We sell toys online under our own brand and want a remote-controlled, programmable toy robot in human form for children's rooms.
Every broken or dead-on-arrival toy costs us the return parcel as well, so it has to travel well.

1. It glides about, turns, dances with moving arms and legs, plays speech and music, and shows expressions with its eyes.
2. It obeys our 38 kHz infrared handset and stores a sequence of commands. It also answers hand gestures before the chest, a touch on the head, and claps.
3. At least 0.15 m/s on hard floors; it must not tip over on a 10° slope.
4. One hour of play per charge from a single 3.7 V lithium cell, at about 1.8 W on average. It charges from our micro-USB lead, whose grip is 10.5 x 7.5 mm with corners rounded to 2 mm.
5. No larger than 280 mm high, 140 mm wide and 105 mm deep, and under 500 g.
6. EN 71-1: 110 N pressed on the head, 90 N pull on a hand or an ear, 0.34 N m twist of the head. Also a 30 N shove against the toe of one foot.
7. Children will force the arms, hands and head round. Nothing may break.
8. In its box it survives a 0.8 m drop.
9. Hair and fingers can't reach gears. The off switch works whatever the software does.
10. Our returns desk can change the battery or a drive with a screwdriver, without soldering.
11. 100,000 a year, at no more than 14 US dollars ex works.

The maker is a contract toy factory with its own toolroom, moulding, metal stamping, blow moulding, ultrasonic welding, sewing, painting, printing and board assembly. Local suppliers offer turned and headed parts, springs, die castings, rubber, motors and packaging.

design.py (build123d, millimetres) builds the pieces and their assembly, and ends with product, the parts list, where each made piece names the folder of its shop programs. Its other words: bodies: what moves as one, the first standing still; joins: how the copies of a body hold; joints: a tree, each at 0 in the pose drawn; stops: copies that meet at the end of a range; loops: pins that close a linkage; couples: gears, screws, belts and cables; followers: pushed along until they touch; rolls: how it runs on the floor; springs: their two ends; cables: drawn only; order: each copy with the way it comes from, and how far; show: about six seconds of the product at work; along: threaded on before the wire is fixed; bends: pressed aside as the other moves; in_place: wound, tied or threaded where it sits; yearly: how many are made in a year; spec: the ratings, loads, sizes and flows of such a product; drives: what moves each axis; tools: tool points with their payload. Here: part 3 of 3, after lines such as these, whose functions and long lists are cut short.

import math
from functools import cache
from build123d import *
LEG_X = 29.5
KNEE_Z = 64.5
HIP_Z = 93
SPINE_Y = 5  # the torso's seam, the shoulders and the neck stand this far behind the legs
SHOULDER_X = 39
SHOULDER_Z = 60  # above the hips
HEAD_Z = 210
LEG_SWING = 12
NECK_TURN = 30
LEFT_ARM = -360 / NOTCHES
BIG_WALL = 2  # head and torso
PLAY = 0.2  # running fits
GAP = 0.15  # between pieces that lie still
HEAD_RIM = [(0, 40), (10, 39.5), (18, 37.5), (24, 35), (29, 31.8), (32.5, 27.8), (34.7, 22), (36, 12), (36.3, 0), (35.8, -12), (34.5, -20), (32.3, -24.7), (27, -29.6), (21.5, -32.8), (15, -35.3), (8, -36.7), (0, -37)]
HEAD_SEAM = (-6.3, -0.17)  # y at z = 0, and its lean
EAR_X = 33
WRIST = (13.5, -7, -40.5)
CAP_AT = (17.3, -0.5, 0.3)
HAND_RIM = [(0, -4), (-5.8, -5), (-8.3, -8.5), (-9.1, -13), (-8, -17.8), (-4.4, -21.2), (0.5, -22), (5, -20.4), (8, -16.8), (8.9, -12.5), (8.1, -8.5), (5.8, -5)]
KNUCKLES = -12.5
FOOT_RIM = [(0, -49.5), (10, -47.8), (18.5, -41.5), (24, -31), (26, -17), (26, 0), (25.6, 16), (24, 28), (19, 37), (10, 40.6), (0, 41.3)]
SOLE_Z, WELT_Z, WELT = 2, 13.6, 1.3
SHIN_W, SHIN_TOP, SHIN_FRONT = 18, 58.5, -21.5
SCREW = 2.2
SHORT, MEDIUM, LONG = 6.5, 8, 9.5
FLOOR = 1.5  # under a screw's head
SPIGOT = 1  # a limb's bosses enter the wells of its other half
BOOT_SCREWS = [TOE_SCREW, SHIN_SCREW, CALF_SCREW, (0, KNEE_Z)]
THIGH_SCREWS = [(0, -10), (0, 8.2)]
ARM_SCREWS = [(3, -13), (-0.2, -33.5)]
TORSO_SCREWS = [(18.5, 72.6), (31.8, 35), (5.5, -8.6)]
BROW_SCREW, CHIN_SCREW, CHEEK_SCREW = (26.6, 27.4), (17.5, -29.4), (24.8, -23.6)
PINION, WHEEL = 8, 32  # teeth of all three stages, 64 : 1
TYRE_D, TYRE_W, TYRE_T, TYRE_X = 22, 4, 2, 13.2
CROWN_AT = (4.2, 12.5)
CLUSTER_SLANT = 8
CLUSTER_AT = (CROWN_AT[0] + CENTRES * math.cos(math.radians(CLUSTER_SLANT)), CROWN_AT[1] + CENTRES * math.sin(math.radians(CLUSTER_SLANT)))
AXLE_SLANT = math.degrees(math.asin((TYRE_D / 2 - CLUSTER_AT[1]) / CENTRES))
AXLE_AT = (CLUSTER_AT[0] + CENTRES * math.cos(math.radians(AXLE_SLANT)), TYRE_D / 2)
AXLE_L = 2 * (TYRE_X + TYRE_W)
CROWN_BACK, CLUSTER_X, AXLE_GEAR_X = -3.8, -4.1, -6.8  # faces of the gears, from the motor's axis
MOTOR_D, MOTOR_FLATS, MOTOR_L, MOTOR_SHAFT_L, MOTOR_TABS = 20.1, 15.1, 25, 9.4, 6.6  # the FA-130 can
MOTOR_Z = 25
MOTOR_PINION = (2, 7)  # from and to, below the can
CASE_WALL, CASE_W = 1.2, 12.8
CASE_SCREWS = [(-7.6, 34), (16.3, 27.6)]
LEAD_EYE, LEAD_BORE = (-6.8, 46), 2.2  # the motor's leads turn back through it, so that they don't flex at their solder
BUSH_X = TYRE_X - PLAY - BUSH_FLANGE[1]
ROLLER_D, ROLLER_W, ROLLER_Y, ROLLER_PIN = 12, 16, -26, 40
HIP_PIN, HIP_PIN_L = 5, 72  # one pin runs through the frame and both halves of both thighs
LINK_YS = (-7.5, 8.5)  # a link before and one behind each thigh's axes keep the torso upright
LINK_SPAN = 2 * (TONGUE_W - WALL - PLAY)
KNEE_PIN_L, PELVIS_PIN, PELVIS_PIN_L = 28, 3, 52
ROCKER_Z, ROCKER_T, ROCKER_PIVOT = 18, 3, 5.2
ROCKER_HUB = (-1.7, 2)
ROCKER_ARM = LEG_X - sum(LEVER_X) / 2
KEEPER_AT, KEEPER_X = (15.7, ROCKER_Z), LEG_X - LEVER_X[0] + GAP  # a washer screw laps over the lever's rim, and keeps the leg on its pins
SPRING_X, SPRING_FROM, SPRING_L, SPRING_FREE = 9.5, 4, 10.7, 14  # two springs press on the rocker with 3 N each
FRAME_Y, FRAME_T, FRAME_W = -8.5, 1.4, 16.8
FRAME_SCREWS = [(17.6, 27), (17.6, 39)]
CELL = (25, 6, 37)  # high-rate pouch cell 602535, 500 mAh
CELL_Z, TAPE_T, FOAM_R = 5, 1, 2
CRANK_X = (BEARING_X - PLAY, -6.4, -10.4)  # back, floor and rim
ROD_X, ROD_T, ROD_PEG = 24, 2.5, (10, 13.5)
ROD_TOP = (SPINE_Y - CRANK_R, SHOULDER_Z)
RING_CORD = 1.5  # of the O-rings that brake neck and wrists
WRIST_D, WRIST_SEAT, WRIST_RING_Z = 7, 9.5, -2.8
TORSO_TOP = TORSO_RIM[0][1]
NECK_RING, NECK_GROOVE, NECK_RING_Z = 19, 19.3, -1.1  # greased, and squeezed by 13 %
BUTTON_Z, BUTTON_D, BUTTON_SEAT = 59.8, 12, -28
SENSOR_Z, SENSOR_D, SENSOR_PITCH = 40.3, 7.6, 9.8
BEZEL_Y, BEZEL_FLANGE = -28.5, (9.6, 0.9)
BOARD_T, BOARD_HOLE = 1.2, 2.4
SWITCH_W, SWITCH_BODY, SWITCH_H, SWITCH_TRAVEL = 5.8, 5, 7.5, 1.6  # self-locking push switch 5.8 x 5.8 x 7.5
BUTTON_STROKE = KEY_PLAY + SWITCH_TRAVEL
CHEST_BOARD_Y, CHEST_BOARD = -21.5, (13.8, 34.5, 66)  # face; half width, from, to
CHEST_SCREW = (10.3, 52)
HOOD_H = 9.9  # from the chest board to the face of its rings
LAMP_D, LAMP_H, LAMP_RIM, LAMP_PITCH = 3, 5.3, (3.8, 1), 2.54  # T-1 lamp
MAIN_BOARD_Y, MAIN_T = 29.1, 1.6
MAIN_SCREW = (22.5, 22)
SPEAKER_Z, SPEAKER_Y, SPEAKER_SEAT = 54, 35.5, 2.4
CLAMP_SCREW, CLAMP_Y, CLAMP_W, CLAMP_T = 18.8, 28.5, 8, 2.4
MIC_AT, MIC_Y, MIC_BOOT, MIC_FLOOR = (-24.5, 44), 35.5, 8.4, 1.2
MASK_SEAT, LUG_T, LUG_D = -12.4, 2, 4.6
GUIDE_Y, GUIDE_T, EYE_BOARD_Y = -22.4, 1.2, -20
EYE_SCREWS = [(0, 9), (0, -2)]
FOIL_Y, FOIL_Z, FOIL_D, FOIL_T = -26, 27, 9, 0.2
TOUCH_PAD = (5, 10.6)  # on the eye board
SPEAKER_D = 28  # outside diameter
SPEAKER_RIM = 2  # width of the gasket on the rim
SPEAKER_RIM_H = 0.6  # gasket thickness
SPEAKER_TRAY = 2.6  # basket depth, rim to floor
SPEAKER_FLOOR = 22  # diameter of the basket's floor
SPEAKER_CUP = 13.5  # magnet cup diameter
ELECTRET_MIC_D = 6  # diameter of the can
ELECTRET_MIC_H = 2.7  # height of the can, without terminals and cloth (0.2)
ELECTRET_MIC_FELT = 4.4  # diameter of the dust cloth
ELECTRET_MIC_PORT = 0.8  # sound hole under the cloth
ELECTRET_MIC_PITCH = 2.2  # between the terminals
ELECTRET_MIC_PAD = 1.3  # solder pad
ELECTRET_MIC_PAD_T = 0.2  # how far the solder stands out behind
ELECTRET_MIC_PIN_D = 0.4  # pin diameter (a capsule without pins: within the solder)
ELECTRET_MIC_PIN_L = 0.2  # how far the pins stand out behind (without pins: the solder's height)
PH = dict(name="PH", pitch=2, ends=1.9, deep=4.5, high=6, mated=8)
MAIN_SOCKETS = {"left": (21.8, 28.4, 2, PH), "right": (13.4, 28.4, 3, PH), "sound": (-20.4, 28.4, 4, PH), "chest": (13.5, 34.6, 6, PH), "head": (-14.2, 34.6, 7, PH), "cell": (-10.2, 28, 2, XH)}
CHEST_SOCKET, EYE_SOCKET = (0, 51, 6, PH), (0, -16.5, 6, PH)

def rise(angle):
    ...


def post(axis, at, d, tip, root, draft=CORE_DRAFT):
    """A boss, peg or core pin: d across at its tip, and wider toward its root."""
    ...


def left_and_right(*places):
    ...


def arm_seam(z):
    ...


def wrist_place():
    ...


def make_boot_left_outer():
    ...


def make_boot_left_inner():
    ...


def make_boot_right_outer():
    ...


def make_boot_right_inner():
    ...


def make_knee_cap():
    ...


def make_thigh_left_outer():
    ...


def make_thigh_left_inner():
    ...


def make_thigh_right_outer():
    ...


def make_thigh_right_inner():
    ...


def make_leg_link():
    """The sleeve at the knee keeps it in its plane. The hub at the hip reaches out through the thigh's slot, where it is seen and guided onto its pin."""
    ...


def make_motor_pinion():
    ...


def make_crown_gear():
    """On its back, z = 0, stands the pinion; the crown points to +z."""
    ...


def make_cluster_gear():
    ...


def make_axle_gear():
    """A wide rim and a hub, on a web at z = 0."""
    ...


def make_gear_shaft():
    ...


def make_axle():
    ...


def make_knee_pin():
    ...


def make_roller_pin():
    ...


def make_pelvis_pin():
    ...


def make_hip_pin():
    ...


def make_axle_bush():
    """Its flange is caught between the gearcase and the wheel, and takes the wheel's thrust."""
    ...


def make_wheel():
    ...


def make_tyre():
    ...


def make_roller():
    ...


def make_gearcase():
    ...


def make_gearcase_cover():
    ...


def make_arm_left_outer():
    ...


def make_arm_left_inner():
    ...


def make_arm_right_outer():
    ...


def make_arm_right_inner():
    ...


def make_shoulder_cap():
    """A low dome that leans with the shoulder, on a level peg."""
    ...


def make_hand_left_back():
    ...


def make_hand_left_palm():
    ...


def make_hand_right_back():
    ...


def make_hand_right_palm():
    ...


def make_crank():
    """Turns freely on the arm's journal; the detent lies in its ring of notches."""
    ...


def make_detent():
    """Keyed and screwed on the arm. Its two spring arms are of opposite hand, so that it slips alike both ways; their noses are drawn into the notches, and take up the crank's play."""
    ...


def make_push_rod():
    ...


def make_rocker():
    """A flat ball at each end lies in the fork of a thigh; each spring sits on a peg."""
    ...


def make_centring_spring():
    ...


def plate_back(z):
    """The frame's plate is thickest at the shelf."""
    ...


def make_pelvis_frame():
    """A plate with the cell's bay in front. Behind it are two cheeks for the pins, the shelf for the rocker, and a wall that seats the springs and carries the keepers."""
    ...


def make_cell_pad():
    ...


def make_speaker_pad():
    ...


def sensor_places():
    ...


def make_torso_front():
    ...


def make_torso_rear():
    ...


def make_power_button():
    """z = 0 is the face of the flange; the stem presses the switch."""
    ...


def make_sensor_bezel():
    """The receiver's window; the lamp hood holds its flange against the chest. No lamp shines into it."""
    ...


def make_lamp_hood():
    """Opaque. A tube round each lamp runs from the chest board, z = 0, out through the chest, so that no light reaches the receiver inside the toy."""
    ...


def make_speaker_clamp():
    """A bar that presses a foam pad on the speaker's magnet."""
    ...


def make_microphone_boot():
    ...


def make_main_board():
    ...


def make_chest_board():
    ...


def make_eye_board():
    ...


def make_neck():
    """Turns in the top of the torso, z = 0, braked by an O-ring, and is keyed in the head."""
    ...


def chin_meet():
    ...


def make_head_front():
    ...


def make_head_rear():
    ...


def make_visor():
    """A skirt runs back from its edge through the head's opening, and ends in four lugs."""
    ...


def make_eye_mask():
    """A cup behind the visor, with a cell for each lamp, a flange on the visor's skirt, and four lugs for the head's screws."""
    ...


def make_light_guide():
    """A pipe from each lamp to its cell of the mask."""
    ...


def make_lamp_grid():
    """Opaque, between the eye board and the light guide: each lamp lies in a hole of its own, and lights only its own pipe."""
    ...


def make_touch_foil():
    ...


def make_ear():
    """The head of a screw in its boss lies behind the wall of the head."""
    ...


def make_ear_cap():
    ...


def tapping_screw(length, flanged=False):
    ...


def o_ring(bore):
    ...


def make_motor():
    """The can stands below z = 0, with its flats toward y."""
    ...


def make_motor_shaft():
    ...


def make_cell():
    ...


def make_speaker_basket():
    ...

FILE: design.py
def make_speaker_cone():
    a, g, c = SPEAKER_D / 2 - SPEAKER_RIM, -SPEAKER_RIM_H, SPEAKER_CUP * 0.36
    roll, low = 0.07 * SPEAKER_D, -SPEAKER_TRAY + 0.6
    with BuildPart() as cone:
        with BuildSketch(Plane.XZ):  # rim, roll, cone and dome: one curve drawn twice, 0.25 mm apart
            with BuildLine():
                for up in (0, 0.25):
                    Line((a - 0.02, g + up), (a - 0.8, g + up))
                    ThreePointArc((a - 0.8, g + up), (a - 0.8 - roll / 2, g + up + 0.1 * roll), (a - 0.8 - roll, g + up))
                    Line((a - 0.8 - roll, g + up), (c, low + up))
                    ThreePointArc((c, low + up), (c / 2, low + up + 0.19 * c), (0, low + up + 0.25 * c))
                Line((a - 0.02, g), (a - 0.02, g + 0.25))
                Line((0, low + 0.25 * c), (0, low + 0.25 * c + 0.25))
            make_face()
        revolve(axis=Axis.Z)
    return cone.part


def make_speaker_gasket():
    with BuildPart() as gasket:
        Cylinder(SPEAKER_D / 2, SPEAKER_RIM_H, align=(Align.CENTER, Align.CENTER, Align.MAX))
        Cylinder(SPEAKER_D / 2 - SPEAKER_RIM, SPEAKER_RIM_H, align=(Align.CENTER, Align.CENTER, Align.MAX), mode=Mode.SUBTRACT)
    return gasket.part


def make_speaker_terminals():
    wide = (SPEAKER_FLOOR - SPEAKER_CUP) / 2 - 0.6
    with BuildPart() as terminals:
        with Locations((0, -(SPEAKER_FLOOR + SPEAKER_CUP) / 4, -SPEAKER_TRAY - 0.5)):
            Box(SPEAKER_CUP * 0.38, wide, 0.6, align=(Align.CENTER, Align.CENTER, Align.MAX))
        with Locations((-SPEAKER_CUP * 0.1, -(SPEAKER_FLOOR + SPEAKER_CUP) / 4, -SPEAKER_TRAY - 1.1), (SPEAKER_CUP * 0.1, -(SPEAKER_FLOOR + SPEAKER_CUP) / 4, -SPEAKER_TRAY - 1.1)):
            Cylinder(min(wide, SPEAKER_CUP * 0.2) * 0.4, 0.2, align=(Align.CENTER, Align.CENTER, Align.MAX))  # solder
    return terminals.part


def make_electret_mic_can():
    with BuildPart() as can:
        Cylinder(ELECTRET_MIC_D / 2, ELECTRET_MIC_H, align=(Align.CENTER, Align.CENTER, Align.MIN))
        fillet(can.edges().group_by(Axis.Z)[-1], 0.25)
        fillet(can.edges().group_by(Axis.Z)[0], 0.15)  # the edge is rolled over the board
        Cylinder(ELECTRET_MIC_D / 2 - 0.6, 0.2, align=(Align.CENTER, Align.CENTER, Align.MIN), mode=Mode.SUBTRACT)
        with Locations((0, 0, 0.2)):
            Cylinder(ELECTRET_MIC_D / 2 - 0.2, ELECTRET_MIC_H - 0.4, align=(Align.CENTER, Align.CENTER, Align.MIN), mode=Mode.SUBTRACT)
        with Locations((0, 0, ELECTRET_MIC_H)):
            Cylinder(ELECTRET_MIC_PORT / 2, 1, mode=Mode.SUBTRACT)
    return can.part


def make_electret_mic_cloth():
    with BuildPart() as cloth:
        with Locations((0, 0, ELECTRET_MIC_H)):
            Cylinder(ELECTRET_MIC_FELT / 2, 0.2, align=(Align.CENTER, Align.CENTER, Align.MIN))
    return cloth.part


def make_electret_mic_board():
    with BuildPart() as board:
        with Locations((0, 0, 0.2)):
            Cylinder(ELECTRET_MIC_D / 2 - 0.2, 0.4, align=(Align.CENTER, Align.CENTER, Align.MIN))
    return board.part


def make_electret_mic_terminals():
    with BuildPart() as terminals:
        with Locations((-ELECTRET_MIC_PITCH / 2, 0, 0.2), (ELECTRET_MIC_PITCH / 2, 0, 0.2)):
            Cylinder(ELECTRET_MIC_PAD / 2, ELECTRET_MIC_PAD_T + 0.2, align=(Align.CENTER, Align.CENTER, Align.MAX))
            Cylinder(ELECTRET_MIC_PIN_D / 2, ELECTRET_MIC_PIN_L + 0.2, align=(Align.CENTER, Align.CENTER, Align.MAX))
        with Locations((ELECTRET_MIC_PITCH / 2, 0, 0.2)):  # the track that joins ground to the can
            Box(ELECTRET_MIC_D / 2 - 0.6 - ELECTRET_MIC_PITCH / 2, ELECTRET_MIC_PAD / 2, 0.05, align=(Align.MIN, Align.CENTER, Align.MAX))
    return terminals.part


def make_switch():
    with BuildPart() as switch:
        Box(SWITCH_W, SWITCH_W, SWITCH_BODY, align=(Align.CENTER, Align.CENTER, Align.MIN))
        add(post("z", (0, 0), 3.2, 2.4 - SWITCH_TRAVEL, SWITCH_H, 0), mode=Mode.SUBTRACT)
    return switch.part


def make_switch_plunger():
    return post("z", (0, 0), 3, 2.4, SWITCH_H, 0)


def make_infrared_lamp():
    """It stands on its leads, with its lens in the mouth of the hood."""
    r, (rim, thick) = LAMP_D / 2, LAMP_RIM
    foot = HOOD_H - 0.1 - LAMP_H
    with BuildPart() as lamp:
        with BuildSketch(Plane.XZ):
            with BuildLine():
                Polyline((0, foot + LAMP_H), (0, foot), (rim / 2, foot), (rim / 2, foot + thick), (r, foot + thick), (r, foot + LAMP_H - r))
                CenterArc((0, foot + LAMP_H - r), r, 0, 90)
            make_face()
        revolve(axis=Axis.Z)
        with GridLocations(0, LAMP_PITCH, 1, 2):
            Box(0.5, 0.5, foot, align=(Align.CENTER, Align.CENTER, Align.MIN))
    return lamp.part


def socket(pins, series):
    """JST, top entry; the slot in its front keys the plug."""
    long, deep, high = series["pitch"] * pins + series["ends"], series["deep"], series["high"]
    with BuildPart() as body:
        Box(long, deep, high, align=(Align.CENTER, Align.CENTER, Align.MIN))
        with Locations((0, 0, 1.5)):
            Box(long - 1.1, deep - 1.1, high, align=(Align.CENTER, Align.CENTER, Align.MIN), mode=Mode.SUBTRACT)
            Box(long - 4.5, deep, high, align=(Align.CENTER, Align.MIN, Align.MIN), mode=Mode.SUBTRACT)
    return body.part


def plug(pins, series):
    long, deep, mated = series["pitch"] * pins + series["ends"], series["deep"], series["mated"]
    with BuildPart() as body:
        with Locations((0, 0, 1.5)):
            Box(long - 1.06, deep - 1.06, mated - 1.5, align=(Align.CENTER, Align.CENTER, Align.MIN))
            Box(long - 4.7, deep / 2, mated - 1.5, align=(Align.CENTER, Align.MIN, Align.MIN))
        with Locations((0, 0, mated)):
            Box(long - 0.1, deep, 1, align=(Align.CENTER, Align.CENTER, Align.MAX))
    return body.part


# Places
TORSO, HEAD = Pos(0, 0, HIP_Z), Pos(0, SPINE_Y, HEAD_Z)
WAYS = (1, -1)  # left, right
LEG = {way: Pos(way * LEG_X, 0, 0) for way in WAYS}
HIP = {way: Pos(way * LEG_X, 0, HIP_Z) for way in WAYS}
SHOULDER = {way: Pos(way * SHOULDER_X, SPINE_Y, HIP_Z + SHOULDER_Z) for way in WAYS}
ARM = {1: SHOULDER[1] * Rot(LEFT_ARM, 0, 0), -1: SHOULDER[-1]}
HAND = {way: ARM[way] * Pos((way - 1) * WRIST[0], 0, 0) * wrist_place() for way in WAYS}
OVER = {1: Rot(0, 0, 0), -1: Rot(0, 180, 0)}  # turns a piece of the left side over, for the right
DOWN, BACKWARD, FORWARD = Rot(180, 0, 0), Rot(-90, 0, 0), Rot(90, 0, 0)


def across(x, at, way=1, turn=0.0):
    """A round piece with its z along +x or -x, turned from +y toward +z."""
    return Pos(x, *at) * Rot(turn, 0, 0) * Location(Plane((0, 0, 0), (0, 1, 0), (way, 0, 0)))


def facing(at, y, turn=BACKWARD):
    return Pos(at[0], y, at[1]) * turn


def in_mesh(turn, slant):
    """How a wheel stands that meshes with a pinion standing at turn."""
    return 180 + slant - (turn - slant) * PINION / WHEEL + 180 / WHEEL


def rod_place(way):
    slant = math.degrees(math.atan2(ROD_PEG[0] - ROD_TOP[0], ROD_TOP[1] - ROD_PEG[1]))
    return TORSO * across(way * (ROD_X + ROD_T / 2) - ROD_T / 2, ROD_PEG, turn=slant)


def fitted(piece, lead):
    """The socket or plug of a lead on the main board."""
    x, z, pins, series = MAIN_SOCKETS[lead]
    return TORSO * facing((x, z), MAIN_BOARD_Y, FORWARD) * piece(pins, series)


def short_screws():
    return {
        **{f"thigh {way}": [HIP[way] * across(-way * (SPIGOT + FLOOR), at, -way) for at in THIGH_SCREWS] for way in WAYS},
        "chest board": [TORSO * facing(at, CHEST_BOARD_Y + BOARD_T) for at in left_and_right(CHEST_SCREW)],
        "main board": [TORSO * facing(at, MAIN_BOARD_Y, FORWARD) for at in left_and_right(MAIN_SCREW)],
    }


def medium_screws():
    return {
        **{f"case {way}": [LEG[way] * across(-CASE_WALL - 0.3, at, -1) for at in CASE_SCREWS] for way in WAYS},
        **{f"boot {way}": [LEG[way] * across(-way * (SPIGOT + FLOOR), at, -way) for at in BOOT_SCREWS] for way in WAYS},
        **{f"arm {way}": [ARM[way] * across(way * (arm_seam(at[1]) - SPIGOT - FLOOR), at, -way) for at in ARM_SCREWS] for way in WAYS},
        "frame": [TORSO * facing(at, plate_back(at[1]) + 0.02) for at in left_and_right(*FRAME_SCREWS)],
        "torso": [TORSO * facing(at, SPINE_Y + FLOOR) for at in left_and_right(*TORSO_SCREWS)],
        "cheeks": [HEAD * facing(at, MASK_SEAT + LUG_T) for at in left_and_right(CHEEK_SCREW)],
        "chin": [HEAD * facing(at, chin_meet() + FLOOR) for at in left_and_right(CHIN_SCREW)],
        "clamp": [TORSO * facing(at, CLAMP_Y - CLAMP_T, FORWARD) for at in left_and_right((CLAMP_SCREW, SPEAKER_Z))],
    }


def long_screws():
    return {
        "eye board": [HEAD * facing(at, EYE_BOARD_Y + BOARD_T) for at in EYE_SCREWS],
        "brow": [HEAD * facing(at, MASK_SEAT + LUG_T + FLOOR) for at in left_and_right(BROW_SCREW)],
    }


def washer_screws():
    return {
        **{f"detent {way}": [ARM[way] * across(way * CRANK_X[2], (0, 0), -way)] for way in WAYS},
        **{f"rod {way}": [TORSO * across(way * (ROD_X - PLAY), ROD_TOP, -way)] for way in WAYS},
        **{f"lever {way}": [TORSO * across(way * (ROD_X + ROD_T + PLAY), ROD_PEG, way)] for way in WAYS},
        **{f"ear {way}": [HEAD * across(way * (EAR_X - BIG_WALL - GAP), (HEAD_SEAM[0], 0), -way)] for way in WAYS},
        **{f"keeper {way}": [TORSO * across(way * KEEPER_X, KEEPER_AT, way)] for way in WAYS},
        "rocker": [TORSO * Pos(0, 0, ROCKER_Z + ROCKER_HUB[1] + PLAY)],
    }


def set_out(piece, groups):
    return [place * piece for places in groups.values() for place in places]


SCREWS = {}
for name, groups in (("Short screw", short_screws()), ("Screw", medium_screws()), ("Long screw", long_screws()), ("Washer screw", washer_screws())):
    numbers = iter(range(1, 99))
    SCREWS.update({use: [f"{name}-{next(numbers)}" for _ in places] for use, places in groups.items()})

if __name__ == "__main__":
    ear, ear_cap, shoulder_cap, knee_cap = make_ear(), make_ear_cap(), make_shoulder_cap(), make_knee_cap()
    crank, detent, rod, link, spring = make_crank(), make_detent(), make_push_rod(), make_leg_link(), make_centring_spring()
    case, cover, motor, motor_shaft, pinion = make_gearcase(), make_gearcase_cover(), make_motor(), make_motor_shaft(), make_motor_pinion()
    crown, cluster, axle_gear, axle, bush = make_crown_gear(), make_cluster_gear(), make_axle_gear(), make_axle(), make_axle_bush()
    wheel, tyre, roller, wrist_ring, lamp = make_wheel(), make_tyre(), make_roller(), o_ring(WRIST_D), make_infrared_lamp()
    gear_shaft, knee_pin, roller_pin, pelvis_pin = make_gear_shaft(), make_knee_pin(), make_roller_pin(), make_pelvis_pin()
    wide = [TORSO * facing(MAIN_SOCKETS["chest"], MAIN_BOARD_Y, FORWARD), TORSO * facing(CHEST_SOCKET, CHEST_BOARD_Y + BOARD_T), HEAD * facing(EYE_SOCKET, EYE_BOARD_Y + BOARD_T)]
    wide_socket, wide_plug = socket(*CHEST_SOCKET[2:]), plug(*CHEST_SOCKET[2:])
    motors = [LEG[way] * Pos(0, CROWN_AT[0], MOTOR_Z) * DOWN for way in WAYS]
    wheels = [LEG[way] * across(side * TYRE_X, AXLE_AT, side) for way in WAYS for side in WAYS]
    ears = [HEAD * OVER[way] * Pos(EAR_X + GAP, 0, 0) for way in WAYS]
    key = TORSO * facing((0, BUTTON_Z), CHEST_BOARD_Y, FORWARD)
    speaker = TORSO * facing((0, SPEAKER_Z), SPEAKER_Y) * Rot(0, 0, 180)
    microphone = TORSO * facing(MIC_AT, MIC_Y - MIC_FLOOR - ELECTRET_MIC_H)
    cluster_turn = in_mesh(0, CLUSTER_SLANT)
    assembly = Compound(children=[
        TORSO * make_torso_front(),  # Torso front-1
        TORSO * make_torso_rear(),  # Torso rear-1
        TORSO * facing((0, BUTTON_Z), BUTTON_SEAT, FORWARD) * make_power_button(),  # Power button-1
        TORSO * facing((0, SENSOR_Z), BEZEL_Y, FORWARD) * make_sensor_bezel(),  # Sensor bezel-1
        TORSO * facing((0, SENSOR_Z), CHEST_BOARD_Y, FORWARD) * make_lamp_hood(),  # Lamp hood-1
        *[TORSO * facing(at, CHEST_BOARD_Y, FORWARD) * lamp for at in sensor_places()[::2]],  # Infrared lamp
        TORSO * facing((0, 0), CHEST_BOARD_Y + BOARD_T, FORWARD) * make_chest_board(),  # Chest board-1
        key * make_switch(),  # Switch-1
        key * make_switch_plunger(),  # Switch plunger-1
        TORSO * facing((0, 0), MAIN_BOARD_Y + MAIN_T, FORWARD) * make_main_board(),  # Main board-1
        speaker * make_speaker_basket(),  # Speaker basket-1
        speaker * make_speaker_cone(),  # Speaker cone-1
        speaker * make_speaker_gasket(),  # Speaker gasket-1
        speaker * make_speaker_terminals(),  # Speaker terminals-1
        TORSO * facing((0, SPEAKER_Z), CLAMP_Y, FORWARD) * make_speaker_clamp(),  # Speaker clamp-1
        TORSO * facing((0, SPEAKER_Z), CLAMP_Y) * make_speaker_pad(),  # Speaker pad-1
        TORSO * facing(MIC_AT, MIC_Y, FORWARD) * make_microphone_boot(),  # Microphone boot-1
        microphone * make_electret_mic_can(),  # Microphone can-1
        microphone * make_electret_mic_cloth(),  # Microphone cloth-1
        microphone * make_electret_mic_board(),  # Microphone board-1
        microphone * make_electret_mic_terminals(),  # Microphone terminals-1
        TORSO * make_pelvis_frame(),  # Pelvis frame-1
        TORSO * facing((0, CELL_Z + CELL[2] / 2), FRAME_Y, FORWARD) * make_cell_pad(),  # Cell pad-1
        TORSO * Pos(0, FRAME_Y - TAPE_T, CELL_Z) * make_cell(),  # Cell-1
        TORSO * across(-HIP_PIN_L / 2, (0, 0)) * make_hip_pin(),  # Hip pin-1
        *[TORSO * across(-PELVIS_PIN_L / 2, (y, 0)) * pelvis_pin for y in LINK_YS],  # Pelvis pin
        TORSO * Pos(0, 0, ROCKER_Z) * make_rocker(),  # Rocker-1
        *[TORSO * facing((way * SPRING_X, ROCKER_Z), SPRING_FROM) * spring for way in WAYS],  # Centring spring
        TORSO * Pos(0, SPINE_Y, TORSO_TOP) * make_neck(),  # Neck-1
        TORSO * Pos(0, SPINE_Y, TORSO_TOP + NECK_RING_Z) * o_ring(NECK_GROOVE - 0.2),  # Neck ring-1
        HEAD * make_head_front(),  # Head front-1
        HEAD * make_head_rear(),  # Head rear-1
        HEAD * make_visor(),  # Visor-1
        HEAD * make_eye_mask(),  # Eye mask-1
        HEAD * make_light_guide(),  # Light guide-1
        HEAD * facing((0, 0), EYE_BOARD_Y, FORWARD) * make_lamp_grid(),  # Lamp grid-1
        HEAD * facing((0, 0), EYE_BOARD_Y + BOARD_T, FORWARD) * make_eye_board(),  # Eye board-1
        HEAD * facing((0, FOIL_Z), FOIL_Y) * make_touch_foil(),  # Touch foil-1
        *[place * ear for place in ears],  # Ear
        *[place * ear_cap for place in ears],  # Ear cap
        ARM[1] * make_arm_left_outer(),  # Arm left outer-1
        ARM[1] * make_arm_left_inner(),  # Arm left inner-1
        ARM[-1] * make_arm_right_outer(),  # Arm right outer-1
        ARM[-1] * make_arm_right_inner(),  # Arm right inner-1
        *[ARM[way] * Rot(0, 0, 90 - 90 * way) * Pos(CAP_AT[0], way * CAP_AT[1], CAP_AT[2]) * shoulder_cap for way in WAYS],  # Shoulder cap
        HAND[1] * make_hand_left_back(),  # Hand left back-1
        HAND[1] * make_hand_left_palm(),  # Hand left palm-1
        HAND[-1] * make_hand_right_back(),  # Hand right back-1
        HAND[-1] * make_hand_right_palm(),  # Hand right palm-1
        *[HAND[way] * Pos(0, 0, WRIST_RING_Z) * wrist_ring for way in WAYS],  # Wrist ring
        *[SHOULDER[way] * OVER[way] * crank for way in WAYS],  # Crank
        *[ARM[way] * OVER[way] * detent for way in WAYS],  # Detent
        *[rod_place(way) * rod for way in WAYS],  # Push rod
        HIP[1] * make_thigh_left_outer(),  # Thigh left outer-1
        HIP[1] * make_thigh_left_inner(),  # Thigh left inner-1
        HIP[-1] * make_thigh_right_outer(),  # Thigh right outer-1
        HIP[-1] * make_thigh_right_inner(),  # Thigh right inner-1
        *[LEG[way] * across(-way * LINK_SPAN / 2, (y, KNEE_Z), way, 90 - 90 * way) * link for way in WAYS for y in LINK_YS],  # Leg link
        LEG[1] * make_boot_left_outer(),  # Boot left outer-1
        LEG[1] * make_boot_left_inner(),  # Boot left inner-1
        LEG[-1] * make_boot_right_outer(),  # Boot right outer-1
        LEG[-1] * make_boot_right_inner(),  # Boot right inner-1
        *[LEG[way] * across(way * (SHIN_W + 0.02), (0, KNEE_Z), way) * knee_cap for way in WAYS],  # Knee cap
        *[LEG[way] * across(-way * KNEE_PIN_L / 2, (y, KNEE_Z), way) * knee_pin for way in WAYS for y in LINK_YS],  # Knee pin
        *[LEG[way] * case for way in WAYS],  # Gearcase
        *[LEG[way] * cover for way in WAYS],  # Gearcase cover
        *[place * motor for place in motors],  # Motor
        *[place * motor_shaft for place in motors],  # Motor shaft
        *[place * Pos(0, 0, MOTOR_PINION[0]) * Rot(0, 0, 180 / PINION) * pinion for place in motors],  # Motor pinion
        *[LEG[way] * across(0.2 - CASE_W, at) * gear_shaft for way in WAYS for at in (CROWN_AT, CLUSTER_AT)],  # Gear shaft
        *[LEG[way] * across(CROWN_BACK, CROWN_AT) * crown for way in WAYS],  # Crown gear
        *[LEG[way] * across(CLUSTER_X, CLUSTER_AT, turn=cluster_turn) * cluster for way in WAYS],  # Cluster gear
        *[LEG[way] * across(AXLE_GEAR_X, AXLE_AT, turn=in_mesh(cluster_turn, AXLE_SLANT)) * axle_gear for way in WAYS],  # Axle gear
        *[LEG[way] * across(-AXLE_L / 2, AXLE_AT) * axle for way in WAYS],  # Axle
        *[LEG[way] * across(side * BUSH_X, AXLE_AT, -side) * bush for way in WAYS for side in WAYS],  # Axle bush
        *[place * wheel for place in wheels],  # Wheel
        *[place * tyre for place in wheels],  # Tyre
        *[LEG[way] * across(-ROLLER_W / 2, (ROLLER_Y, ROLLER_D / 2)) * roller for way in WAYS],  # Roller
        *[LEG[way] * across(-ROLLER_PIN / 2, (ROLLER_Y, ROLLER_D / 2)) * roller_pin for way in WAYS],  # Roller pin
        *[place * wide_socket for place in wide],  # Wide socket
        *[place * wide_plug for place in wide],  # Wide plug
        fitted(socket, "left"),  # Socket-1
        fitted(plug, "left"),  # Plug-1
        fitted(socket, "right"),  # Right socket-1
        fitted(plug, "right"),  # Right plug-1
        fitted(socket, "sound"),  # Sound socket-1
        fitted(plug, "sound"),  # Sound plug-1
        fitted(socket, "head"),  # Head socket-1
        fitted(plug, "head"),  # Head plug-1
        fitted(socket, "cell"),  # Cell socket-1
        fitted(plug, "cell"),  # Cell plug-1
        *set_out(tapping_screw(SHORT), short_screws()),  # Short screw
        *set_out(tapping_screw(MEDIUM), medium_screws()),  # Screw
        *set_out(tapping_screw(LONG), long_screws()),  # Long screw
        *set_out(tapping_screw(SHORT, flanged=True), washer_screws()),  # Washer screw
    ])


# The product
X, Y, Z = [1, 0, 0], [0, 1, 0], [0, 0, 1]
SIDES = [(1, "left", 1), (-1, "right", 2)]  # way, name, number of its copies
WHITE, BLACK = "#f4f4f6 plastic", "#18181a plastic"
LIMB_HALVES = [f"{limb} {side} {half}" for limb in ("Arm", "Thigh", "Boot") for _, side, _ in SIDES for half in ("outer", "inner")]
MADE = [
    ("ABS", WHITE, ["Torso front", "Torso rear", "Head front", "Head rear", "Ear", "Neck", *LIMB_HALVES]),
    ("ABS", BLACK, ["Power button", "Eye mask", "Ear cap", "Shoulder cap", "Knee cap", "Pelvis frame", "Speaker clamp", "Lamp hood", "Lamp grid", *(f"Hand {side} {half}" for _, side, _ in SIDES for half in ("back", "palm"))]),
    ("ABS", "light grey plastic", ["Gearcase", "Gearcase cover", "Wheel"]),
    ("acetal (POM)", "ivory plastic", ["Rocker", "Detent", "Push rod", "Leg link", "Motor pinion", "Cluster gear", "Axle bush", "Roller"]),
    ("PA6", "ivory plastic", ["Crown gear", "Axle gear", "Crank"]),
    ("PC", "#202020 clear", ["Visor"]),
    ("PC", BLACK, ["Sensor bezel"]),
    ("PC", "#ffb410 plastic", ["Light guide"]),
    ("TPE", "black rubber", ["Tyre"]),
    ("silicone", "black rubber", ["Microphone boot"]),
    ("foam", "dark grey foam", ["Cell pad", "Speaker pad"]),
    ("copper", "copper", ["Touch foil"]),
    ("cold-heading steel C10C", "zinc steel", ["Axle", "Gear shaft", "Roller pin"]),
    ("bolt steel 23MnB4", "zinc steel", ["Hip pin", "Knee pin", "Pelvis pin"]),
    ("spring steel", "steel", ["Centring spring"]),
    ("FR4", "green", ["Main board"]),
    ("FR4", "black", ["Chest board", "Eye board"]),
]
MOTOR = "small brushed DC motor FA-130, winding 14150, 3.7 V, 10300 rpm and 0.12 A running free, finely knurled shaft"
SWITCH = "self-locking push switch 5.8 x 5.8 x 7.5, 0.1 A, 1.8 N, 1.6 mm"
SOCKET_NAMES = {"left": "Socket", "right": "Right socket", "sound": "Sound socket", "chest": "Wide socket", "head": "Head socket", "cell": "Cell socket"}
PLUG_NAMES = {name: name.replace("Socket", "Plug").replace("socket", "plug") for name in SOCKET_NAMES.values()}
SPEAKER = [("Speaker basket", "zinc steel", "zinc steel", 5.2), ("Speaker cone", "paper or polyester film", "black", 0.16), ("Speaker gasket", "grey board", "grey", 0.08), ("Speaker terminals", "epoxy board with solder pads", "green", 0.03)]
MICROPHONE = [("Microphone can", "aluminium", "aluminium", 0.16), ("Microphone cloth", "polyester cloth", "black", 0.001), ("Microphone board", "glass epoxy board", "green", 0.084), ("Microphone terminals", "tinned copper", "tin", 0.004)]
PIECES = {name: {"folder": name.lower().replace(" ", "_"), "material": material, "finish": finish} for material, finish, names in MADE for name in names}
PIECES.update({
    "Motor": {"bought": MOTOR, "material": "steel", "finish": "zinc steel", "grams": 16.6},
    "Motor shaft": {"bought": MOTOR, "material": "steel", "finish": "steel", "grams": 0.3},
    "Cell": {"bought": "rechargeable lithium pouch cell 602535, 3.7 V, 0.5 Ah, high-rate type, with protection board for 2 A steady, which has its own thermistor", "material": "cell in aluminium foil", "finish": "aluminium", "grams": 10.5},
    **{name: {"bought": "small loudspeaker 28 x 5, 8 ohm, 0.5 W", "material": material, "finish": finish, "grams": grams} for name, material, finish, grams in SPEAKER},
    **{name: {"bought": "electret microphone capsule 6 x 2.7, solder pads, -42 dB", "material": material, "finish": finish, "grams": grams} for name, material, finish, grams in MICROPHONE},
    "Switch": {"bought": SWITCH, "material": "PA6", "finish": "black plastic", "grams": 0.25},
    "Switch plunger": {"bought": SWITCH, "material": "acetal (POM)", "finish": "grey plastic", "grams": 0.03},
    "Infrared lamp": {"bought": "infrared LED 3 mm, 940 nm, 20 mA, tinted lens", "material": "epoxy", "finish": "#4a4f5c plastic", "grams": 0.12},
    **{name: {"bought": f"ORING {bore}x{RING_CORD}"} for name, bore in (("Neck ring", NECK_RING), ("Wrist ring", WRIST_D))},
    **{name: {"bought": f"TAPPING {SCREW}x{length}"} for name, length in (("Short screw", SHORT), ("Screw", MEDIUM), ("Long screw", LONG))},
    "Washer screw": {"bought": f"washer-head tapping screw {SCREW} x {SHORT}", "material": "steel", "finish": "zinc steel", "grams": 0.45, "threads": [{"male": True, "d": SCREW, "pitch": -0.99, "from": [0, 0, 0], "to": [0, 0, -SHORT]}]},
})
for lead, (_, _, pins, series) in MAIN_SOCKETS.items():
    socket_type, plug_type, amps = (f"B{pins}B-PH-K", f"PHR-{pins}", 2) if series is PH else (f"B{pins}B-XH-A", f"XHP-{pins}", 3)
    for name, kind, grams in ((SOCKET_NAMES[lead], f"socket {socket_type}", 0.07), (PLUG_NAMES[SOCKET_NAMES[lead]], f"plug {plug_type}", 0.05)):
        PIECES[name] = {"bought": f"JST {series['name']} {kind}, {amps} A", "material": "PA6", "finish": "ivory plastic", "grams": round(grams * pins, 2)}
PIECES["Detent"]["flexible"] = PIECES["Speaker cone"]["flexible"] = True

def point(place, x=0.0, y=0.0, z=0.0):
    return [round(v, 3) for v in (place * Pos(x, y, z)).position]


def hinge(name, on, moves, at, axis=X, **more):
    return {"name": name, "type": "hinge", "on": on, "moves": moves, "at": at, "axis": axis, **more}


def put(copies, way=None, travel=40):
    copies = [copies] if isinstance(copies, str) else copies
    return {"put": copies, "from": way, "travel": travel} if way else {"put": copies}


def each(copies, way, travel=40):
    return [put(copy, way, travel) for copy in copies]


def group(name, *steps):
    return {"group": name, "steps": list(steps)}


def links(side, n):
    """The front and the rear link of a leg: body, number of its copy, place."""
    return [(f"{side} {end} link", k, y) for end, k, y in zip(("front", "rear"), (2 * n - 1, 2 * n), LINK_YS)]


def side_bodies(way, side, n):
    wheels = [f"{piece}-{k}" for piece in ("Wheel", "Tyre") for k in (2 * n - 1, 2 * n)]
    works = [f"Gearcase-{n}", f"Gearcase cover-{n}", f"Motor-{n}", *(f"{piece}-{k}" for piece in ("Gear shaft", "Axle bush", "Knee pin") for k in (2 * n - 1, 2 * n)), *SCREWS[f"case {way}"]]
    return {
        f"{side} thigh": [f"Thigh {side} outer-1", f"Thigh {side} inner-1", *SCREWS[f"thigh {way}"], *SCREWS[f"lever {way}"]],
        **{link: [f"Leg link-{k}"] for link, k, _ in links(side, n)},
        f"{side} boot": [f"Boot {side} outer-1", f"Boot {side} inner-1", f"Knee cap-{n}", f"Roller pin-{n}", *works, *SCREWS[f"boot {way}"]],
        f"{side} axle": [f"Axle-{n}", f"Axle gear-{n}", *wheels],
        f"{side} cluster": [f"Cluster gear-{n}"],
        f"{side} crown": [f"Crown gear-{n}"],
        f"{side} rotor": [f"Motor shaft-{n}", f"Motor pinion-{n}"],
        f"{side} roller": [f"Roller-{n}"],
        f"{side} rod": [f"Push rod-{n}"],
        f"{side} crank": [f"Crank-{n}", *SCREWS[f"rod {way}"]],
        f"{side} arm": [f"Arm {side} outer-1", f"Arm {side} inner-1", f"Shoulder cap-{n}", f"Detent-{n}", f"Wrist ring-{n}", *SCREWS[f"arm {way}"], *SCREWS[f"detent {way}"]],
        f"{side} hand": [f"Hand {side} back-1", f"Hand {side} palm-1"],
    }


def side_joints(way, side, n):
    leg, boot = LEG[way], f"{side} boot"
    forearm = [b - a for a, b in zip(point(HAND[way]), point(HAND[way], z=-1))]
    return [
        hinge(f"{side} hip", "torso", f"{side} thigh", point(HIP[way]), range=[-LEG_SWING, LEG_SWING], holds_by="load"),  # swung by the boots' drives against the springs
        hinge(f"{side} knee", f"{side} thigh", boot, point(leg, z=KNEE_Z)),
        *(hinge(link, "torso", link, point(HIP[way], y=y)) for link, _, y in links(side, n)),
        hinge(f"{side} axle", boot, f"{side} axle", point(leg, 0, *AXLE_AT)),
        hinge(f"{side} cluster", boot, f"{side} cluster", point(leg, 0, *CLUSTER_AT)),
        hinge(f"{side} crown", boot, f"{side} crown", point(leg, 0, *CROWN_AT)),
        hinge(f"{side} rotor", boot, f"{side} rotor", point(leg, 0, CROWN_AT[0], MOTOR_Z), Z),
        hinge(f"{side} roller", boot, f"{side} roller", point(leg, 0, ROLLER_Y, ROLLER_D / 2)),
        hinge(f"{side} rod", f"{side} thigh", f"{side} rod", point(TORSO, way * (ROD_X + ROD_T / 2), *ROD_PEG)),
        hinge(f"{side} arm swing", "torso", f"{side} crank", point(SHOULDER[way])),
        hinge(f"{side} shoulder", f"{side} crank", f"{side} arm", point(SHOULDER[way]), holds_by=[f"Detent-{n}", f"Crank-{n}"]),
        hinge(f"{side} wrist", f"{side} arm", f"{side} hand", point(HAND[way]), forearm, holds_by=[f"Wrist ring-{n}", f"Hand {side} back-1"]),
    ]


def side_loops(way, side, n):
    return [
        *({"between": [link, f"{side} boot"], "at": point(LEG[way], 0, y, KNEE_Z), "axis": X} for link, _, y in links(side, n)),
        {"between": [f"{side} rod", f"{side} crank"], "at": point(TORSO, way * (ROD_X + ROD_T / 2), *ROD_TOP), "axis": X},
    ]


def side_couples(way, side, n):
    step = WHEEL / PINION
    return [
        {"follows": f"{side} cluster", "drive": f"{side} axle", "ratio": -step, "between": [f"Cluster gear-{n}", f"Axle gear-{n}"]},
        {"follows": f"{side} crown", "drive": f"{side} cluster", "ratio": -step, "between": [f"Crown gear-{n}", f"Cluster gear-{n}"]},
        {"follows": f"{side} rotor", "drive": f"{side} crown", "ratio": step, "between": [f"Motor pinion-{n}", f"Crown gear-{n}"]},
    ]


def side_joins(way, side, n):
    pressed = [(f"Motor pinion-{n}", f"Motor shaft-{n}"), (f"Axle gear-{n}", f"Axle-{n}")]
    for k, half in ((2 * n - 1, f"Gearcase-{n}"), (2 * n, f"Gearcase cover-{n}")):
        pressed += [(f"Wheel-{k}", f"Axle-{n}"), (f"Gear shaft-{k}", f"Gearcase-{n}"), (f"Axle bush-{k}", half), (f"Knee pin-{k}", f"Boot {side} inner-1")]
        pressed.append((f"Tyre-{k}", f"Wheel-{k}"))  # stretched over the bead
    cemented = [(f"Knee cap-{n}", f"Boot {side} outer-1"), (f"Shoulder cap-{n}", f"Arm {side} outer-1"), (f"Ear cap-{n}", f"Ear-{n}"), (f"Hand {side} palm-1", f"Hand {side} back-1")]
    return [[*two, "press"] for two in pressed] + [[*two, "glue"] for two in cemented]


def side_groups(way, side, n):
    out, back, left, right = [way, 0, 0], [-way, 0, 0], X, [-1, 0, 0]
    wheels, ends = [(2 * n - 1, left), (2 * n, right)], [k for _, k, _ in links(side, n)]
    return [
        group(f"{side} motor", put([f"Motor-{n}", f"Motor shaft-{n}"]), put(f"Motor pinion-{n}", [0, 0, -1], 10)),
        group(f"{side} geared axle", put(f"Axle-{n}"), put(f"Axle gear-{n}", right, 15)),
        *(group(f"wheel {k}", put(f"Wheel-{k}"), put(f"Tyre-{k}", to, 10)) for k, to in wheels),
        group(f"{side} drive", put(f"Gearcase-{n}"), put([f"Gear shaft-{k}" for k, _ in wheels], right), *each([f"@{side} motor", f"Crown gear-{n}", f"Cluster gear-{n}", f"@{side} geared axle", f"Gearcase cover-{n}"], right),
              put(SCREWS[f"case {way}"], right), *(put(f"{piece}{k}", to, 10) for k, to in wheels for piece in ("Axle bush-", "@wheel "))),
        # The leg is built up open on its inner halves: the links go on their pins and into their slots in view, and the motor's leads are laid in with their plug on.
        group(f"{side} leg", put(f"Boot {side} inner-1"), put([*(f"Knee pin-{k}" for k in ends), f"Roller pin-{n}"], out, 50),
              *each([f"Roller-{n}", f"@{side} drive", f"Thigh {side} inner-1", [f"Leg link-{k}" for k in ends], f"Thigh {side} outer-1", f"Boot {side} outer-1"], out, 50),
              put(SCREWS[f"thigh {way}"] + SCREWS[f"boot {way}"], back), put(f"Knee cap-{n}", out, 10)),
        group(f"{side} arm", put(f"Arm {side} inner-1"), put(f"Arm {side} outer-1", out, 25), put(SCREWS[f"arm {way}"], back), {"put": [f"Wrist ring-{n}"], "in_place": "opened"},
              put(f"Hand {side} back-1", out, 20), put(f"Hand {side} palm-1", back, 20), put(f"Shoulder cap-{n}", out, 10),
              *each([f"Crank-{n}", f"Detent-{n}", SCREWS[f"detent {way}"], f"Push rod-{n}", SCREWS[f"rod {way}"]], back, 20)),
        group(f"{side} ear", put(f"Ear-{n}"), put(f"Ear cap-{n}", out, 10), put(SCREWS[f"ear {way}"], back, 15)),
    ]


def for_both(entries):
    return [entry for side in SIDES for entry in entries(*side)]


def wire(d, colour, *stations):
    """Stations: body, place, point, and the direction there where it is given."""
    points = [point(place, *at) for _, place, at, *_ in stations]
    ways = [[b - a for a, b in zip(points[max(k - 1, 0)], points[min(k + 1, len(points) - 1)])] for k in range(len(points))]
    return {"d": d, "finish": f"{colour} plastic", "through": [[body, at, list(given[0]) if given else way] for (body, _, _, *given), at, way in zip(stations, points, ways)]}


def main_plug(name, pin=0):
    x, z, _, series = MAIN_SOCKETS[name]
    return "torso", TORSO, (x + pin * series["pitch"] / 2, MAIN_BOARD_Y - series["mated"], z), Y


def motor_wire(way, side, pin, colour):
    thigh, x = f"{side} thigh", 0.55 * pin
    (y, z), top = LEAD_EYE, MOTOR_Z + MOTOR_L + 2.5
    relief = [(4 * pin, y + 3.5, top + 0.3), (x, y, z + 3.5), (x, y, z - 2), (x, y - 3.7, z - 6.4), (x, y - 7.4, z - 2.4), (x, y - 3.8, z + 4)]
    inside = [(x, -7, -38), (x, -11.3, -31), (x, -11.3, -25), (x, -7, -15), (x, -7, -1.5), (x, -7, 5.5), (x, -8.3, 12)]
    rise_up = [(way * 30.5 + x, -3, 18 + x), (way * 30.5 + x, 7, 22.5 + x), (way * 27 + x, 13.5, 28), (way * 26 + x, 12, 42)]
    loop = [(22.5, 12 + x, 46), (19 - x, 12, 42), (20.5 - x, 14, 31)] if way > 0 else [(-21, 19, 50 - x), (-8, 20, 50 - x), (10, 20, 50 - x), (15.5 - x, 12, 44), (14.5 - x, 10.5, 31)]
    return wire(0.9, colour, (f"{side} boot", LEG[way], (pin * MOTOR_TABS, CROWN_AT[0] - 1, top), (0, -1, 0.1)), *((f"{side} boot", LEG[way], at) for at in relief),
                *((thigh, HIP[way], at) for at in inside), *(("torso", TORSO, at) for at in rise_up + loop), main_plug(side, pin * (MAIN_SOCKETS[side][2] - 1)))


def cables():
    """Each lead reaches its socket while the back lies open at the robot's left side; the slack is folded in as the back closes."""
    six = list(zip(range(-5, 6, 2), ("red", "black", "white", "green", "blue", "yellow")))
    leads, cell_y = ((-1, "red"), (1, "black")), FRAME_Y - TAPE_T - CELL[1] / 2
    torso = lambda *at: ("torso", TORSO, *at)
    slack = lambda x, *places: [torso((x, y, z)) for y, z in places]
    return [
        *(motor_wire(way, side, *lead) for way, side, _ in SIDES for lead in leads),
        *(wire(1.1, colour, torso((5 * pin, cell_y, CELL_Z + CELL[2]), Z), *slack(3.5 + pin, (-7, 47.5), (-2, 42), (-1, 31), (3, 27), (7, 31), (7.5, 52), (11.5, 57), (15, 52)), torso((1 + pin, 14, 33)), torso((-7 + pin, 12.5, 26)), main_plug("cell", pin)) for pin, colour in leads),
        *(wire(0.8, colour, torso((1.4 * pin, SPEAKER_Y - 3.9, SPEAKER_Z - 8.9), (0, -1, 0)), torso((-9, 23, 44 - pin)), torso((-18.4 + pin, 14.5, 41)), torso((-18.4 + pin, 13.5, 31)), main_plug("sound", 2 + pin)) for pin, colour in leads),
        *(wire(0.8, colour, torso((MIC_AT[0] + 1.1 * pin, MIC_Y - MIC_FLOOR - ELECTRET_MIC_H - ELECTRET_MIC_PAD_T, MIC_AT[1]), (0, -1, 0)), torso((-23 + pin, 21, 42)), torso((-22.4 + pin, 16, 33)), main_plug("sound", pin - 2)) for pin, colour in leads),
        *(wire(0.8, colour, torso((-pin, CHEST_BOARD_Y + BOARD_T + PH["mated"], CHEST_SOCKET[1]), Y), *slack(9 + pin / 2, (-3, 46), (-2, 36), (2, 31), (6, 36), (6, 58), (10, 63), (14, 58), (13.5, 41)), main_plug("chest", pin)) for pin, colour in six),
        *(wire(0.8, colour, ("head", HEAD, (-pin, EYE_BOARD_Y + BOARD_T + PH["mated"], EYE_SOCKET[1]), Y), ("head", HEAD, (-pin / 2, 1 + pin / 4, -28), (0, 0, -1)), torso((pin / 2, SPINE_Y, 68), (0, 0, -1)),
               *slack(pin / 2 - 10, (-1, 50), (-2, 33), (2, 28), (6, 33), (7, 55), (11, 60), (15, 55), (14, 40)), main_plug("head", pin + 1)) for pin, colour in six),
        wire(0.6, "yellow", ("head", HEAD, (0, FOIL_Y + FOIL_T, FOIL_Z), Y), ("head", HEAD, (3, -16.5, 21)), ("head", HEAD, (TOUCH_PAD[0], -14.5, 15)), ("head", HEAD, (TOUCH_PAD[0], EYE_BOARD_Y + BOARD_T, TOUCH_PAD[1]), (0, -1, 0))),
    ]


REAR, FRONT = Y, [0, -1, 0]
MAIN_SOCKET_COPIES = [f"{name}-1" for name in SOCKET_NAMES.values()]
SOCKET_BOARDS = {**dict.fromkeys(MAIN_SOCKET_COPIES, "Main board-1"), "Wide socket-2": "Chest board-1", "Wide socket-3": "Eye board-1"}
PLUG_IN = {copy: PLUG_NAMES[copy[:-2]] + copy[-2:] for copy in SOCKET_BOARDS}
FRAME_PINS, LAMPS, SPRINGS = ["Hip pin-1", "Pelvis pin-1", "Pelvis pin-2"], ["Infrared lamp-1", "Infrared lamp-2"], ["Centring spring-1", "Centring spring-2"]
ROCKING = math.degrees(math.asin(ROCKER_Z * rise(LEG_SWING) / ROCKER_ARM)) / LEG_SWING
GEARING = (WHEEL / PINION) ** 3
EFFICIENCY = 0.9**3
FREE_AMPS, TORQUE_PER_AMP = 0.12, 0.00265  # of the motor; it stalls at 1.1 A
RATED, LIMITED = ((amps - FREE_AMPS) * TORQUE_PER_AMP for amps in (0.38, 0.6))  # N m at the motor: at its best efficiency, and at the limit of its bridge

product = {
    "name": "Remote-controlled programmable toy robot",
    "yearly": 100000,
    "pieces": PIECES,
    "bodies": {
        "torso": ["Torso front-1", "Torso rear-1"],
        "head": ["Head front-1", "Head rear-1", "Neck-1", "Neck ring-1", "Visor-1", "Eye mask-1", "Light guide-1", "Lamp grid-1", "Eye board-1", "Touch foil-1", "Ear-1", "Ear-2", "Ear cap-1", "Ear cap-2", "Wide socket-3", "Wide plug-3",
                 *(screw for use in ("cheeks", "chin", "brow", "eye board", "ear 1", "ear -1") for screw in SCREWS[use])],
        "rocker": ["Rocker-1"],
        "button": ["Power button-1"],
        "plunger": ["Switch plunger-1"],
        **{body: copies for side in SIDES for body, copies in side_bodies(*side).items()},
    },
    "joins": [
        *for_both(side_joins),
        *([copy, board, "solder"] for copy, board in {**SOCKET_BOARDS, **dict.fromkeys(["Switch-1", *LAMPS], "Chest board-1")}.items()),
        *([plug_copy, copy, "press"] for copy, plug_copy in PLUG_IN.items()),  # held by their contacts and ribs, and pulled out by hand
        *([pin, "Pelvis frame-1", "press"] for pin in FRAME_PINS),
        ["Microphone boot-1", "Torso rear-1", "press"],
        ["Microphone can-1", "Microphone boot-1", "press"],
        ["Cell pad-1", "Pelvis frame-1", "glue"],
        ["Cell-1", "Cell pad-1", "glue"],
        ["Touch foil-1", "Eye mask-1", "glue"],
        ["Speaker pad-1", "Speaker clamp-1", "glue"],
    ],
    "joints": [
        *for_both(side_joints),
        hinge("rocker", "torso", "rocker", point(TORSO, z=ROCKER_Z), Z, range=[-ROCKING * LEG_SWING, ROCKING * LEG_SWING]),
        hinge("neck", "torso", "head", point(HEAD), Z, range=[-NECK_TURN, NECK_TURN], holds_by=["Neck ring-1", "Torso front-1"]),
        *({"name": body, "type": "slide", "on": "torso", "moves": body, "at": point(TORSO, 0, y, BUTTON_Z), "axis": Y, "range": [0, stroke]} for body, y, stroke in (("button", BUTTON_SEAT, BUTTON_STROKE), ("plunger", CHEST_BOARD_Y - SWITCH_H, SWITCH_TRAVEL))),
    ],
    "stops": [
        *({"joint": "neck", "at": way * NECK_TURN, "between": ["Neck-1", "Torso rear-1"]} for way in WAYS),
        *({"joint": f"{side} hip", "at": way * LEG_SWING, "between": [f"Thigh {side} inner-1", f"Leg link-{2 * n}"]} for _, side, n in SIDES for way in WAYS),
        {"joint": "button", "at": 0, "between": ["Power button-1", "Torso front-1"]},
        {"joint": "plunger", "at": SWITCH_TRAVEL, "between": ["Switch plunger-1", "Switch-1"]},
    ],
    "followers": [{"joint": "plunger", "between": ["Switch plunger-1", "Power button-1"], "toward": -1}],
    "loops": for_both(side_loops),
    "couples": [
        *for_both(side_couples),
        {"follows": "rocker", "drive": "left hip", "ratio": -ROCKING, "between": ["Rocker-1", "Thigh left inner-1"]},
        {"follows": "right hip", "drive": "rocker", "ratio": 1 / ROCKING, "between": ["Thigh right inner-1", "Rocker-1"]},
    ],
    "bends": [[f"Detent-{n}", f"Crank-{n}"] for _, _, n in SIDES],
    # The springs outweigh the body's lean on the legs, and draw the legs level while both boots roll; they don't skid a standing tyre.
    # The hips have no sensor: a dance starts from a stop, and ends with half a stroke back by time.
    "springs": [{"copy": copy, "from": ["rocker", point(TORSO, way * SPRING_X, SPRING_FROM, ROCKER_Z)], "to": ["torso", point(TORSO, way * SPRING_X, SPRING_FROM + SPRING_L, ROCKER_Z)]} for way, copy in zip(WAYS, SPRINGS)],
    "rolls": {"along": FRONT, "wheels": [wheel for _, side, n in SIDES for wheel in ([f"{side} axle", f"Tyre-{2 * n - 1}", f"Tyre-{2 * n}"], [f"{side} roller", f"Roller-{n}"])]},
    "drives": [{"joint": f"{side} axle", "by": [f"Motor-{n}", f"Motor shaft-{n}"], "rated": round(RATED * GEARING * EFFICIENCY, 3), "peak": round(LIMITED * GEARING * EFFICIENCY, 3), "speed": round(9500 * 6 / GEARING), "brake": False} for _, side, n in SIDES],
    "tools": [{"on": f"Hand {side} back-1", "at": point(HAND[way], z=HAND_RIM[6][1]), "payload_kg": 0} for way, side, _ in SIDES],
    # Rails: USB 5 V, 0.25 A feeds the charger. The cell's 3.7 V (0.5 A in play, 1.6 A peak; it is rated for 2 A) feeds, through a resettable fuse
    # and a 4 A switching transistor, the motor bridges, the amplifier and a 3.3 V regulator (0.1 A) for the rest. A red lamp is lit until the cell is full, and flashes when it is nearly empty.
    # The power key latches, and turns that transistor on by one wire of the chest's lead; let out, it cuts everything, whatever the controller does. So does the USB lead while it is in.
    # Each motor (0.18 A gliding, 0.25 A with its tyres slipping): one bridge of the DRV8847, limited to 0.6 A, by two wires down its leg. Cell: two wires.
    # Speaker (0.05 A on average): PAM8302; microphone: transistor stage; two wires each, in one plug. Two infrared lamps and the receiver: the controller's pins, by the six wires to the chest board.
    # Eye lamps (0.08 A): three shift registers; these and the touch foil are reached by six wires through the neck. There are no brakes, encoders or fans.
    "cables": cables(),
    "order": [
        *for_both(side_groups),
        # The pins are pressed into the bare frame. Each leg slides on, first onto the long hip pin, and its keeper follows.
        group("works", put("Pelvis frame-1"), put(FRAME_PINS, X, 80), put("Cell pad-1", FRONT, 15), put("Cell-1", FRONT, 15),
              *(put(copies, [way, 0, 0]) for way, side, _ in SIDES for copies in (f"@{side} leg", SCREWS[f"keeper {way}"])), put("Rocker-1", Z), put(SCREWS["rocker"], Z), put(SPRINGS, Z),
              *(put(copies, [way, 0, 0]) for way, side, _ in SIDES for copies in (f"@{side} arm", SCREWS[f"lever {way}"]))),
        group("display", put("Eye mask-1"), *each(["Touch foil-1", "Light guide-1", "Lamp grid-1", "Eye board-1", "Wide socket-3", SCREWS["eye board"], "Wide plug-3"], REAR)),
        group("neck", put("Neck-1"), {"put": ["Neck ring-1"], "in_place": "opened"}),
        group("head", put("Head front-1"), *each(["Visor-1", "@display", SCREWS["cheeks"], "@left ear", "@right ear", "@neck", "Head rear-1", SCREWS["chin"] + SCREWS["brow"]], REAR, 60)),
        group("key", put(["Switch-1", "Switch plunger-1"])),
        group("chest board", put("Chest board-1"), put("@key", FRONT, 10), put(LAMPS, FRONT, 10), put("Wide socket-2", REAR, 10)),
        group("main board", put("Main board-1"), put(MAIN_SOCKET_COPIES, FRONT, 10)),
        group("clamp", put("Speaker clamp-1"), put("Speaker pad-1", REAR, 10)),
        # The plugs go in last, with the back held open beside the front
        group("back", put("Torso rear-1"), *each([[f"{part[0]}-1" for part in SPEAKER], "@clamp", SCREWS["clamp"], "Microphone boot-1", [f"{part[0]}-1" for part in MICROPHONE], "@main board", SCREWS["main board"], [PLUG_IN[copy] for copy in MAIN_SOCKET_COPIES]], FRONT)),
        put("Torso front-1"),
        *each(["Power button-1", "Sensor bezel-1", "Lamp hood-1", "@chest board", SCREWS["chest board"], "Wide plug-2", "@works", SCREWS["frame"], "@head", "@back", SCREWS["torso"]], REAR, 70),
    ],
    "show": [
        {"light": True, "move": {"button": BUTTON_STROKE}, "seconds": 0.3},
        {"move": {"button": 0, "left hip": -LEG_SWING, "roll": 15}, "seconds": 0.6},
        {"move": {"left hip": LEG_SWING, "roll": 45}, "seconds": 0.8},
        {"move": {"left hip": -LEG_SWING, "roll": 75}, "seconds": 0.8},
        {"move": {"left hip": 0, "roll": 90}, "seconds": 0.6},
        {"move": {"left shoulder": -105, "right shoulder": -60, "left wrist": 90, "right wrist": -90, "neck": NECK_TURN}, "seconds": 1.3},
        {"move": {"left shoulder": 0, "right shoulder": 0, "left wrist": 0, "right wrist": 0, "neck": 0, "roll": 0}, "seconds": 1.6},
    ],
    "spec": {"grams": 430, "size": [None, None, 250], "volts": 3.7, "watts": 1.8, "run_hours": 1, "loads": [
        {"on": "Head rear-1", "newtons": 110, "way": [0, 0, -1], "at": point(HEAD, 0, -8, HEAD_RIM[0][1])},
        {"on": "Hand right back-1", "newtons": 90, "way": [b - a for a, b in zip(point(SHOULDER[-1], -WRIST[0]), point(HAND[-1], z=KNUCKLES))], "at": point(HAND[-1], z=KNUCKLES)},
        {"on": "Boot left outer-1", "newtons": 30, "way": Y, "at": point(LEG[1], 1, FOOT_RIM[0][1], WELT_Z / 2)},
        {"joint": "neck", "newton_metres": 0.34},
    ]},
}
